We build robot grippers for press shops and glaziers, and need a flat vacuum suction cup that lifts sheet metal, glass and smooth panels.
Our customers bolt it to our gripper and replace it themselves when it wears.

1. Volume: 10,000 a year, at no more than €9 each. All tooling together must stay under €20,000.
2. Level lifts: 12 kg at -0.6 bar, on dry or oily work. Keep a factor of 2.5 at rest, and 1.5 when lifting or stopping vertically at 5 m/s².
3. Upright panels: 6 kg at the same vacuum, dry work only, with a factor of 4 at rest.
4. Tell us how hard the robot may accelerate oily sheets sideways.
5. Sheets may lie 4° askew, or up to 7 mm lower than expected. The cup must still seat.
6. Sheet of 0.8 mm must not be left dished.
7. The clear patch on our customers' panels is 120 mm across. The cup must stay inside it while it grips.
8. It may stand no more than 26 mm off the gripper and weigh no more than 200 g.
9. The gripper's face is flat aluminium, 80 mm across. It has four blind M8 threads, 16 mm deep, equally spaced on a 40 mm circle. At its centre is a spigot 21 mm across and 2 mm high, with a 12 mm air bore.
10. The threads can be reached only from the work side. One person changes the cup with a hex key, and there must be no loose seals to lose. Tell us which screws to stock.
11. It works indoors at 5 to 50 °C, in press oil. Silicone is banned, because the sheets are painted later.
12. The maker is a technical rubber moulder. There is no labour for hand finishing on any face that seals.

## Design

## What sets the diameter

Two lifts compete.

- **Level, 12 kg.** The weight is 118 N, and a factor of 2.5 makes it 294 N. A soft lip draws inwards before it lets go, most of all on oil, so I count on two thirds of the theoretical force. That needs 441 N in theory. At 0.06 N/mm² this is 7,360 mm², or a 97 mm lip.
- **Upright, 6 kg.** The weight is 59 N, and a factor of 4 makes it 235 N of friction. At a dry friction of 0.5 that needs 471 N, or a 100 mm lip.

The upright panel governs. I choose a lip of 100.3 mm, which gives 0.06 × π × 50.15² = 474 N. The two-thirds share and the friction are assumptions to test.

## One lip, a core of steel, and feet for the work

| Choice | Taken | Alternative | Why the alternative loses |
|---|---|---|---|
| Compliance | one conical skirt | bellows with a second cone | Each cone takes about 11 mm below an 11.6 mm body: over 33 mm, against 26 allowed. An upright panel would also sag on it |
| Hold on the screws | steel plate inside the rubber | screw heads on bare rubber | 474 N over four heads is 119 N on 76 mm² each, or 1.6 MPa. That is about half the rubber's modulus, so the heads sink in and may pull through |
| Place of the plate | enclosed | bare on the back | Bare steel doesn't seal, so it would need a seal of its own |
| Support of the work | separate cleats | plain floor | Thin sheet would be drawn onto the floor and close the port |

## A skirt that is spring and seal

Nothing drives the cup. The gripper's vacuum pulls it down, and the skirt springs back when the port is vented.

The skirt leaves the 79 mm body 8.93 mm below the mounting face and reaches the lip at 22.5 mm. Its outer cone stands at 52° to the work and its inner cone at 33°. It therefore tapers from between 6 and 7 mm at the root to about half a millimetre at the edge, where it must follow the surface. An R3 blend keeps the outer corner from creasing as the skirt folds up.

The cleat tips lie at 13.6 mm, so the stroke is 22.5 - 13.6 = 8.9 mm. A 4° tilt across the lip uses 100.3 × tan 4° = 7.0 mm of it. I estimate 200 N to flatten the skirt, against 474 N available.

A 1 mm step with a 0.7 mm land separates the floor from the sealing cone.

## Landing the sheet without choking the port

Eight cleats, each 4 mm wide and 2 mm high, end the stroke and carry the sheet. Four are straight and run outwards from near the port. Four are arcs, 60.8 mm across the outside. Air passes between them all. The tightest place is the rim of the port: π × 12 × 2 = 75 mm², equal to a bore of nearly 10 mm.

## Screws that must not touch the work

The screws go in from the suction side and seat on the plate, 6.5 mm below the mounting face. That leaves 13.6 - 6.5 = 7.1 mm to the work. An ordinary M8 socket head is 8 mm high and would strike it. A low head to DIN 7984 is 5 mm high and stays 2.1 mm clear. The counterbores are 15 mm wide for its 13 mm head. An M8 × 20 puts 13.25 mm of thread into the gripper.

The screw holes open into the vacuum, so the seal must run outside them. A half-round bead, 0.75 mm high, is moulded on the mounting face at a radius of 28 mm. Its inner edge clears the steel spacers round the screws by 1.25 mm. The gripper's blind threads close the rest. A recess of 21.4 × 2.5 mm takes the spigot.

## How thick the plate must be

Rubber lies between plate and gripper, and it relaxes. Screws that clamped it would work loose, and they would bend the plate. Even 2 N m gives about 2 / (0.2 × 0.008) = 1,250 N a screw, far more than the lift does.

The weakest section runs across the port and two screw holes, and is 66 - 12 - 17 = 37 mm wide. On one side of it, 2,500 N of rubber pressure, if spread evenly, would act about 15.4 mm away, and one screw would pull back 1,250 N at 20 mm. That leaves 13.5 N m. At 4 mm thick the stress would be about 137 MPa, against a yield of 235 MPa. The plate would yield at about 2 × 235 / 137 = 3.4 N m, which a hand easily passes.

So a steel spacer, 12 mm across and 2.75 mm high, is welded to the plate round each screw and bears straight on the gripper. Held by the rubber's bond alone, it could drop out while the cup is off. The screws can then take 10 N m, or 125 N on the 80 mm arm of a plain hex key. That gives about 6,250 N on the spacer's 56 mm², or 111 MPa. Even 15 N m makes only 166 MPa.

The spacers stand 0.25 mm proud of the rubber. The bead is therefore squeezed by 0.5 mm, or 15 per cent of the 3.25 mm of rubber there, and has a gap to spread into.

The plate is left with the lift and the bead. At worst a sheet that peels puts all 474 N on one edge, 18.9 mm outside a line through two screws. The plate is 59.6 - 17 = 42.6 mm wide there, so at 4 mm thick 9 N m makes 79 MPa. I estimate 15 MPa more from the bead, which leaves a factor of 2.5. At 3 mm the two would make about 167 MPa, a factor of 1.4, so 4 mm it is.

The plate is 66 mm across, which backs both the bead and the arc cleats. Four 6 mm holes let rubber flow through and tie its two layers together. The bond below the plate carries 474 N on about 2,490 mm², or 0.19 MPa.

## Materials and making

| Piece | Material | Process | What it asks of the shape |
|---|---|---|---|
| Cup | black NBR, 55 Shore A | compression moulded and vulcanised round the plate | halves part at the lip's outer edge, so flash stays off the sealing cone and the bead |
| Plate | mild steel S235 | blanked and pierced in one stroke, tumbled, coated with black bonding agent | flat, round holes, at least 7 mm of metal between edges |
| Four spacers, one piece with the plate | mild steel S235 | drilled and cut from 12 mm bar on an automatic lathe, projection-welded to the tumbled plate, coated with it | rings with a fine ridge on the foot, which melts in the weld |

NBR stands up to press oil. Silicone is banned, and fluorocarbon rubber would cost several times as much for heat resistance that 50 °C doesn't need. At 10,000 a year a single-stroke die pays for itself against cutting each plate. Stainless steel would add cost, while the coating needed for the bond also covers the steel that stays bare of rubber.

Free rubber shrinks about 2 per cent, but rubber bonded to steel can't draw in. The screw holes are therefore formed by loose stepped pins that stand in the plate's own holes.

## Assembly and service

1. Blank and tumble the plate. Turn the spacers, weld them on in line with the screw holes, and coat the whole.
2. Put the pins in the plate and set it in the mould with rubber below and above, clear of the spacers' ends.
3. Press and cure. The mould clamps the plate through the spacers while the rubber flows, which also keeps rubber off their ends.
4. Strip the cup, press out the pins and trim the lip's outer edge.
5. Inspect lip and bead, and test the grip on clean glass.

The user seats the cup on the spigot and tightens four new screws crosswise with a plain 5 mm hex key, to about 10 N m. A dry nylon patch on their threads locks them. The cup has no cable or hose, since air passes straight into the gripper. A worn cup is replaced whole.

## Check against the brief

| Need | Verdict |
|---|---|
| €9, €20,000 tooling | Not costed. Served by NBR, mild steel, one mould and a single-stroke die. The spacers need only a welding jig, but I estimate that with the welding they add €0.80 a cup. Before release the moulder must quote for the cup and for all tooling, loose pins included |
| 12 kg level | Calculated for a load centred under the cup: 316 / 118 = 2.7 at rest and 316 / 178 = 1.8 at 5 m/s². Pull-off on oil to be tested: the factor of 2.5 needs a share of 0.62, and below that the lip must grow |
| 6 kg upright, dry | Calculated for a panel gripped at its centre of mass: 237 / 59 = 4.0, with no margin to spare. A lip moulded under 100 mm would miss it, so the drawn lip must be enlarged by its moulding tolerance before release. Friction to be tested, and under 0.5 it calls for a larger lip still |
| Sideways on oil | Limit 1.5 m/s². At a friction of 0.1 the grip is 0.1 × (474 - 118) = 36 N, and 12 kg needs 18 N |
| 4° askew, 7 mm low | Met by geometry, if the robot is set to press the skirt in by 7 mm at the expected height, so that the lip still reaches a sheet 7 mm low. A sheet 4° askew at the expected height then touches the lip all round. It comes 30.4 × tan 4° = 2.1 mm nearer at the arc cleats, which makes 9.1 mm of an 8.9 mm stroke, and the cleats' rubber gives by the other 0.2 mm. Sealing to be tested |
| 0.8 mm sheet not dished | Not shown. The bending stress where the sheet spans between cleats and lip must be worked out against the yield of the softest sheet, then the result is to be tested |
| 120 mm patch | Met: the flattened lip spreads to about 109 mm. Even the outer cone, 17.3 mm long, laid out flat from the 79 mm body would reach only 114 mm |
| 26 mm, 200 g | Met: 23.25 mm with the bead free. About 98 g of steel and 64 g of rubber make 162 g |
| Gripper face, screws | Met: four M8 × 20, DIN 7984, with a dry nylon locking patch, and no loose seal. A plain 5 mm hex key will do, since even 15 N m puts only 166 MPa on the spacers, against a yield of 235 MPa. The gripper's aluminium must bear as much, so its alloy is to be confirmed |
| Oil, 5 to 50 °C, no silicone | Met by NBR, which serves from about -20 to 100 °C, and by a mould release free of silicone, which the order to the moulder demands |
| No finishing on sealing faces | Met: the parting line is at the lip's outer edge, so only that edge is trimmed. The trim must not nick the sealing face beside it |

Weak spots:

- Oily panels can't be held upright. The grip would be about 47 N against a weight of 59 N. Press shops will have such panels, so a sheet packed with each cup tells the user to turn only dry ones upright.
- A heavy level load may draw the cleats off the work while the lip still seals. The load that does so must be measured, and the skirt made softer if 12 kg at 5 m/s² is enough.
- A cup that works loose can drop its load. The coating on plate and spacers may settle under the screws, so the locking patch matters. The gripper's aluminium bears the same 111 MPa at 10 N m and 166 MPa at 15 N m. A hard alloy such as 6082-T6 yields at about 250 MPa, but a soft one could dent and slacken the screws, so the gripper's alloy must be confirmed. How much torque is left after a week of lifts is to be tested.
- The bead gets the mould's general shrinkage allowance although the plate holds the rubber there. It may come out near a radius of 28.6 mm. That still lies over the plate, but the first mouldings must be measured.

design.py (build123d, millimetres) builds the pieces and their assembly, and ends with product, the parts list, where each made piece names the folder of its shop programs. Its other words: bodies: what moves as one, the first standing still; joins: how the copies of a body hold; joints: a tree, each at 0 in the pose drawn; holds_by: the pair that keeps a setting, or hand, or load; order: each copy with the way it comes from, and how far; show: about six seconds of the product at work; flexes: a piece that bends as the hinge; part_of: the larger machine; in_place: wound, tied or threaded where it sits; yearly: how many are made in a year; spec: the ratings, loads, sizes and flows of such a product; turn: leaves its place by turning; tools: tool points with their payload.

FILE: design.py
"""PFG/PF-100 flat vacuum suction cup: black nitrile rubber vulcanised round a steel plate, held by four M8 screws."""

import math

from build123d import *


# Body and skirt. Every depth is from the mounting face.
LIP_D = 100.3
LIP_DEPTH = 22.5
LIP_LAND = 0.75
BODY_R = 39.5
WALL_DEPTH = 8.93
SHOULDER_R = 2
NECK_R = 3

# Suction face: a sunk floor, with a step and a narrow land between it and the sealing cone
FLOOR_DEPTH = 11.6
FLOOR_R = 33.2
STEP_H = 1
STEP_LAND = 0.7

# Cleats: the work lands on them, and air reaches the port between them
CLEAT_DEPTH = 13.6
CLEAT_W = 4
CLEAT_EDGE_R = 0.3
CLEAT_COUNT = 4
STRAIGHT_FROM_R = 8.7
STRAIGHT_TO_R = 22.4
ARC_OUTER_D = 60.8
ARC_ANGLE = 37

# Mounting face: the half-round bead seals the port and the screw holes against the holder
BEAD_R = 28
BEAD_H = 0.75
RECESS_R = 10.7
RECESS_DEPTH = 2.5
PORT_R = 6

# Four M8 low-head socket screws (DIN 7984, head 13 x 5) on PCD 40, put in from the suction side; they belong to the gripper.
# A taller head would strike the work. The holes open into the vacuum, so the holder's threads are blind.
# Steel spacers carry them past the rubber to the holder: M8 x 20 in aluminium, with a locking patch, at 10 N m
SCREW_COUNT = 4
SCREW_CIRCLE_R = 20
SCREW_ANGLE = 45
SCREW_HOLE_D = 8.5
COUNTERBORE_D = 15

# Plate: its upper face is the floor of the recess, and its lower face seats the screw heads
PLATE_D = 66  # reaches past the bead and the arc cleats
PLATE_T = 4
KEY_HOLE_D = 6  # rubber flows through and ties the two layers together
KEY_CIRCLE_R = 23  # midway between the screws

# Spacers: steel rings round the screws, welded to the plate and reaching to the holder
SPACER_D = 12
SPACER_PROUD = 0.25  # of the rubber; the bead is squeezed by the rest of its height

# At work
VACUUM_BAR = 0.6
OILY_SHARE = 2 / 3  # of the theoretical force: on oily work the lip draws in before it lets go
DRY_FRICTION = 0.5
LEVEL_SAFETY = 2.5  # on the load at rest
UPRIGHT_SAFETY = 4  # on the load at rest
GRAVITY = 9.81
TILT = 5  # degrees that the skirt takes up while it seats

LIP_R = LIP_D / 2
STEP_DEPTH = FLOOR_DEPTH + STEP_H
SEAT_DEPTH = RECESS_DEPTH + PLATE_T
SPACER_T = RECESS_DEPTH + SPACER_PROUD
STROKE = round(LIP_DEPTH - CLEAT_DEPTH, 1)  # until the cleats land on the work
FLEX_Z = STROKE / 2  # the middle of the skirt's bend, which runs from the lip up to the height of the cleats
HOLD_N = round(VACUUM_BAR / 10 * math.pi * LIP_R**2)  # in theory; plate and bond bear all of it
PULL_OFF_N = OILY_SHARE * HOLD_N

# Ratings. Both allow lifts and emergency stops of 5 m/s2, with a factor of 1.7 or more left.
# Sideways the limit is 5 m/s2 on dry work, and 1.5 m/s2 on oily work.
PAYLOAD_KG = math.floor(PULL_OFF_N / LEVEL_SAFETY / GRAVITY)  # face level, dry or oily work
UPRIGHT_KG = math.floor(DRY_FRICTION * HOLD_N / UPRIGHT_SAFETY / GRAVITY)  # face upright, dry work only: oily work slides off


def screw_places():
    return PolarLocations(SCREW_CIRCLE_R, SCREW_COUNT, start_angle=SCREW_ANGLE)


def key_places():
    return PolarLocations(KEY_CIRCLE_R, SCREW_COUNT)


def make_plate():
    """Reinforcing plate with its spacers welded on, standing on z = 0."""
    with BuildPart() as plate:
        with BuildSketch():
            Circle(PLATE_D / 2)
            Circle(PORT_R, mode=Mode.SUBTRACT)
            with screw_places():
                Circle(SCREW_HOLE_D / 2, mode=Mode.SUBTRACT)
            with key_places():
                Circle(KEY_HOLE_D / 2, mode=Mode.SUBTRACT)
        extrude(amount=PLATE_T)

        # Spacers
        with BuildSketch(Plane.XY.offset(PLATE_T)):
            with screw_places():
                Circle(SPACER_D / 2)
                Circle(SCREW_HOLE_D / 2, mode=Mode.SUBTRACT)
        extrude(amount=SPACER_T)
    return plate.part


def cup_form():
    """The cup's outer form, without its holes: body, skirt, bead and cleats. The mounting face is z = 0."""
    shoulder, neck = (BODY_R, 0), (BODY_R, -WALL_DEPTH)
    with BuildPart() as form:
        with BuildSketch(Plane.XZ) as section:
            with BuildLine():
                Polyline(
                    (0, -FLOOR_DEPTH),
                    (FLOOR_R, -FLOOR_DEPTH),
                    (FLOOR_R, -STEP_DEPTH),
                    (FLOOR_R + STEP_LAND, -STEP_DEPTH),
                    (LIP_R - LIP_LAND, -LIP_DEPTH),
                    (LIP_R, -LIP_DEPTH),
                    neck,
                    shoulder,
                    (0, 0),
                    close=True,
                )
            make_face()
            fillet(section.vertices().sort_by_distance(shoulder)[0], SHOULDER_R)
            fillet(section.vertices().sort_by_distance(neck)[0], NECK_R)
            with Locations((BEAD_R, 0)):
                Circle(BEAD_H)
        revolve(axis=Axis.Z)

        # Straight cleats and arc cleats, on the same four lines
        with BuildSketch(Plane.XY.offset(-FLOOR_DEPTH)):
            with PolarLocations((STRAIGHT_FROM_R + STRAIGHT_TO_R) / 2, CLEAT_COUNT):
                SlotOverall(STRAIGHT_TO_R - STRAIGHT_FROM_R, CLEAT_W)
            with BuildLine(mode=Mode.PRIVATE) as arc:
                CenterArc((0, 0), (ARC_OUTER_D - CLEAT_W) / 2, -ARC_ANGLE / 2, ARC_ANGLE)
            with PolarLocations(0, CLEAT_COUNT):
                SlotArc(arc.edge(), CLEAT_W)
        extrude(amount=FLOOR_DEPTH - CLEAT_DEPTH)
        fillet(form.edges(Select.LAST).group_by(Axis.Z)[0], CLEAT_EDGE_R)
    return form.part


def make_cup():
    """The rubber moulding. The mounting face is z = 0, and the lip points to -z."""
    form, plate = cup_form(), make_plate()
    floor = Plane(origin=(0, 0, -FLOOR_DEPTH), x_dir=(1, 0, 0), z_dir=(0, 0, -1))
    with BuildPart() as cup:
        add(form)

        # Port and its recess
        CounterBoreHole(PORT_R, RECESS_R, RECESS_DEPTH)

        # Screw holes, counterbored from the suction side down to the plate
        with Locations(floor), screw_places():
            CounterBoreHole(SCREW_HOLE_D / 2, COUNTERBORE_D / 2, FLOOR_DEPTH - SEAT_DEPTH)

        # The room of the plate and its spacers, which come out through the mounting face
        with Locations((0, 0, -SEAT_DEPTH)):
            add(plate, mode=Mode.SUBTRACT)
    return cup.part


if __name__ == "__main__":
    mounting_face = Location((0, 0, LIP_DEPTH), (0, 0, -SCREW_ANGLE))
    assembly = Compound(children=[
        mounting_face * make_cup(),  # Cup-1
        mounting_face * Location((0, 0, -SEAT_DEPTH)) * make_plate(),  # Plate-1
    ])

product = {
    "name": "PFG/PF-100 flat vacuum suction cup",
    "yearly": 10000,
    "part_of": "robot vacuum gripper",
    "pieces": {
        "Cup": {"folder": "cup", "material": "rubber NBR", "finish": "black rubber"},
        "Plate": {"folder": "plate", "material": "mild steel S235", "finish": "black paint"},  # black bonding agent
    },
    # Cup-1 is the spring between the two bodies and belongs to both. Its lip stays on the work, and its skirt bends.
    # All of it from the cleats up (floor, wall, mounting face, bead) is bonded to Plate-1 and moves with it as the back.
    "bodies": {"lip": ["Cup-1"], "back": ["Plate-1"]},
    "joins": [["Cup-1", "Plate-1", "overmould"]],  # bonded as the rubber cures
    # The cup has no drive: the gripper's vacuum draws it down, and the skirt springs back when the port is vented.
    # The stroke ends where the cleats land on the work, which is no piece of the product; a heavy load draws them off again.
    # As it flattens the lip spreads to 109 across, and the back tilts about any level axis, not Y alone
    "joints": [
        {"name": "skirt", "type": "turn-slide", "on": "lip", "moves": "back", "at": [0, 0, FLEX_Z],
         "axis": [0, 0, -1], "about": [0, 1, 0], "range": {"slide": [0, STROKE], "turn": [-TILT, TILT]},
         "flexes": "Cup-1", "holds_by": "load"},
    ],
    "tools": [{"on": "Cup-1", "at": [0, 0, 0], "payload_kg": PAYLOAD_KG}],  # level lifts; UPRIGHT_KG with the face upright
    # The rubber takes its shape round the plate, in the mould.
    "order": [{"put": ["Plate-1"]}, {"put": ["Cup-1"], "in_place": "moulded"}],
    "show": [
        {"move": {"skirt.turn": TILT / 2}, "seconds": 0.7},
        {"move": {"skirt.turn": -TILT / 2}, "seconds": 1},
        {"move": {"skirt.turn": 0}, "seconds": 0.6},
        {"move": {"skirt.slide": STROKE}, "seconds": 1.5},
        {"move": {"skirt.slide": STROKE}, "seconds": 1},
        {"move": {"skirt.slide": 0}, "seconds": 1.2},
    ],
    "spec": {
        "size": [LIP_D, LIP_D, LIP_DEPTH + BEAD_H],
        "grams": 162,
        "mates": [["Plate-1", f"PCD {2 * SCREW_CIRCLE_R}"]],
        "loads": [
            {"on": "Plate-1", "newtons": HOLD_N, "way": [0, 0, 1]},
            {"on": "Plate-1", "newtons": round(UPRIGHT_SAFETY * UPRIGHT_KG * GRAVITY), "way": [1, 0, 0]},
        ],
        "flows": [{"of": "air", "bar": -VACUUM_BAR, "in": [0, 0, STROKE], "out": [0, 0, LIP_DEPTH - RECESS_DEPTH], "bore": 2 * PORT_R}],
    },
}
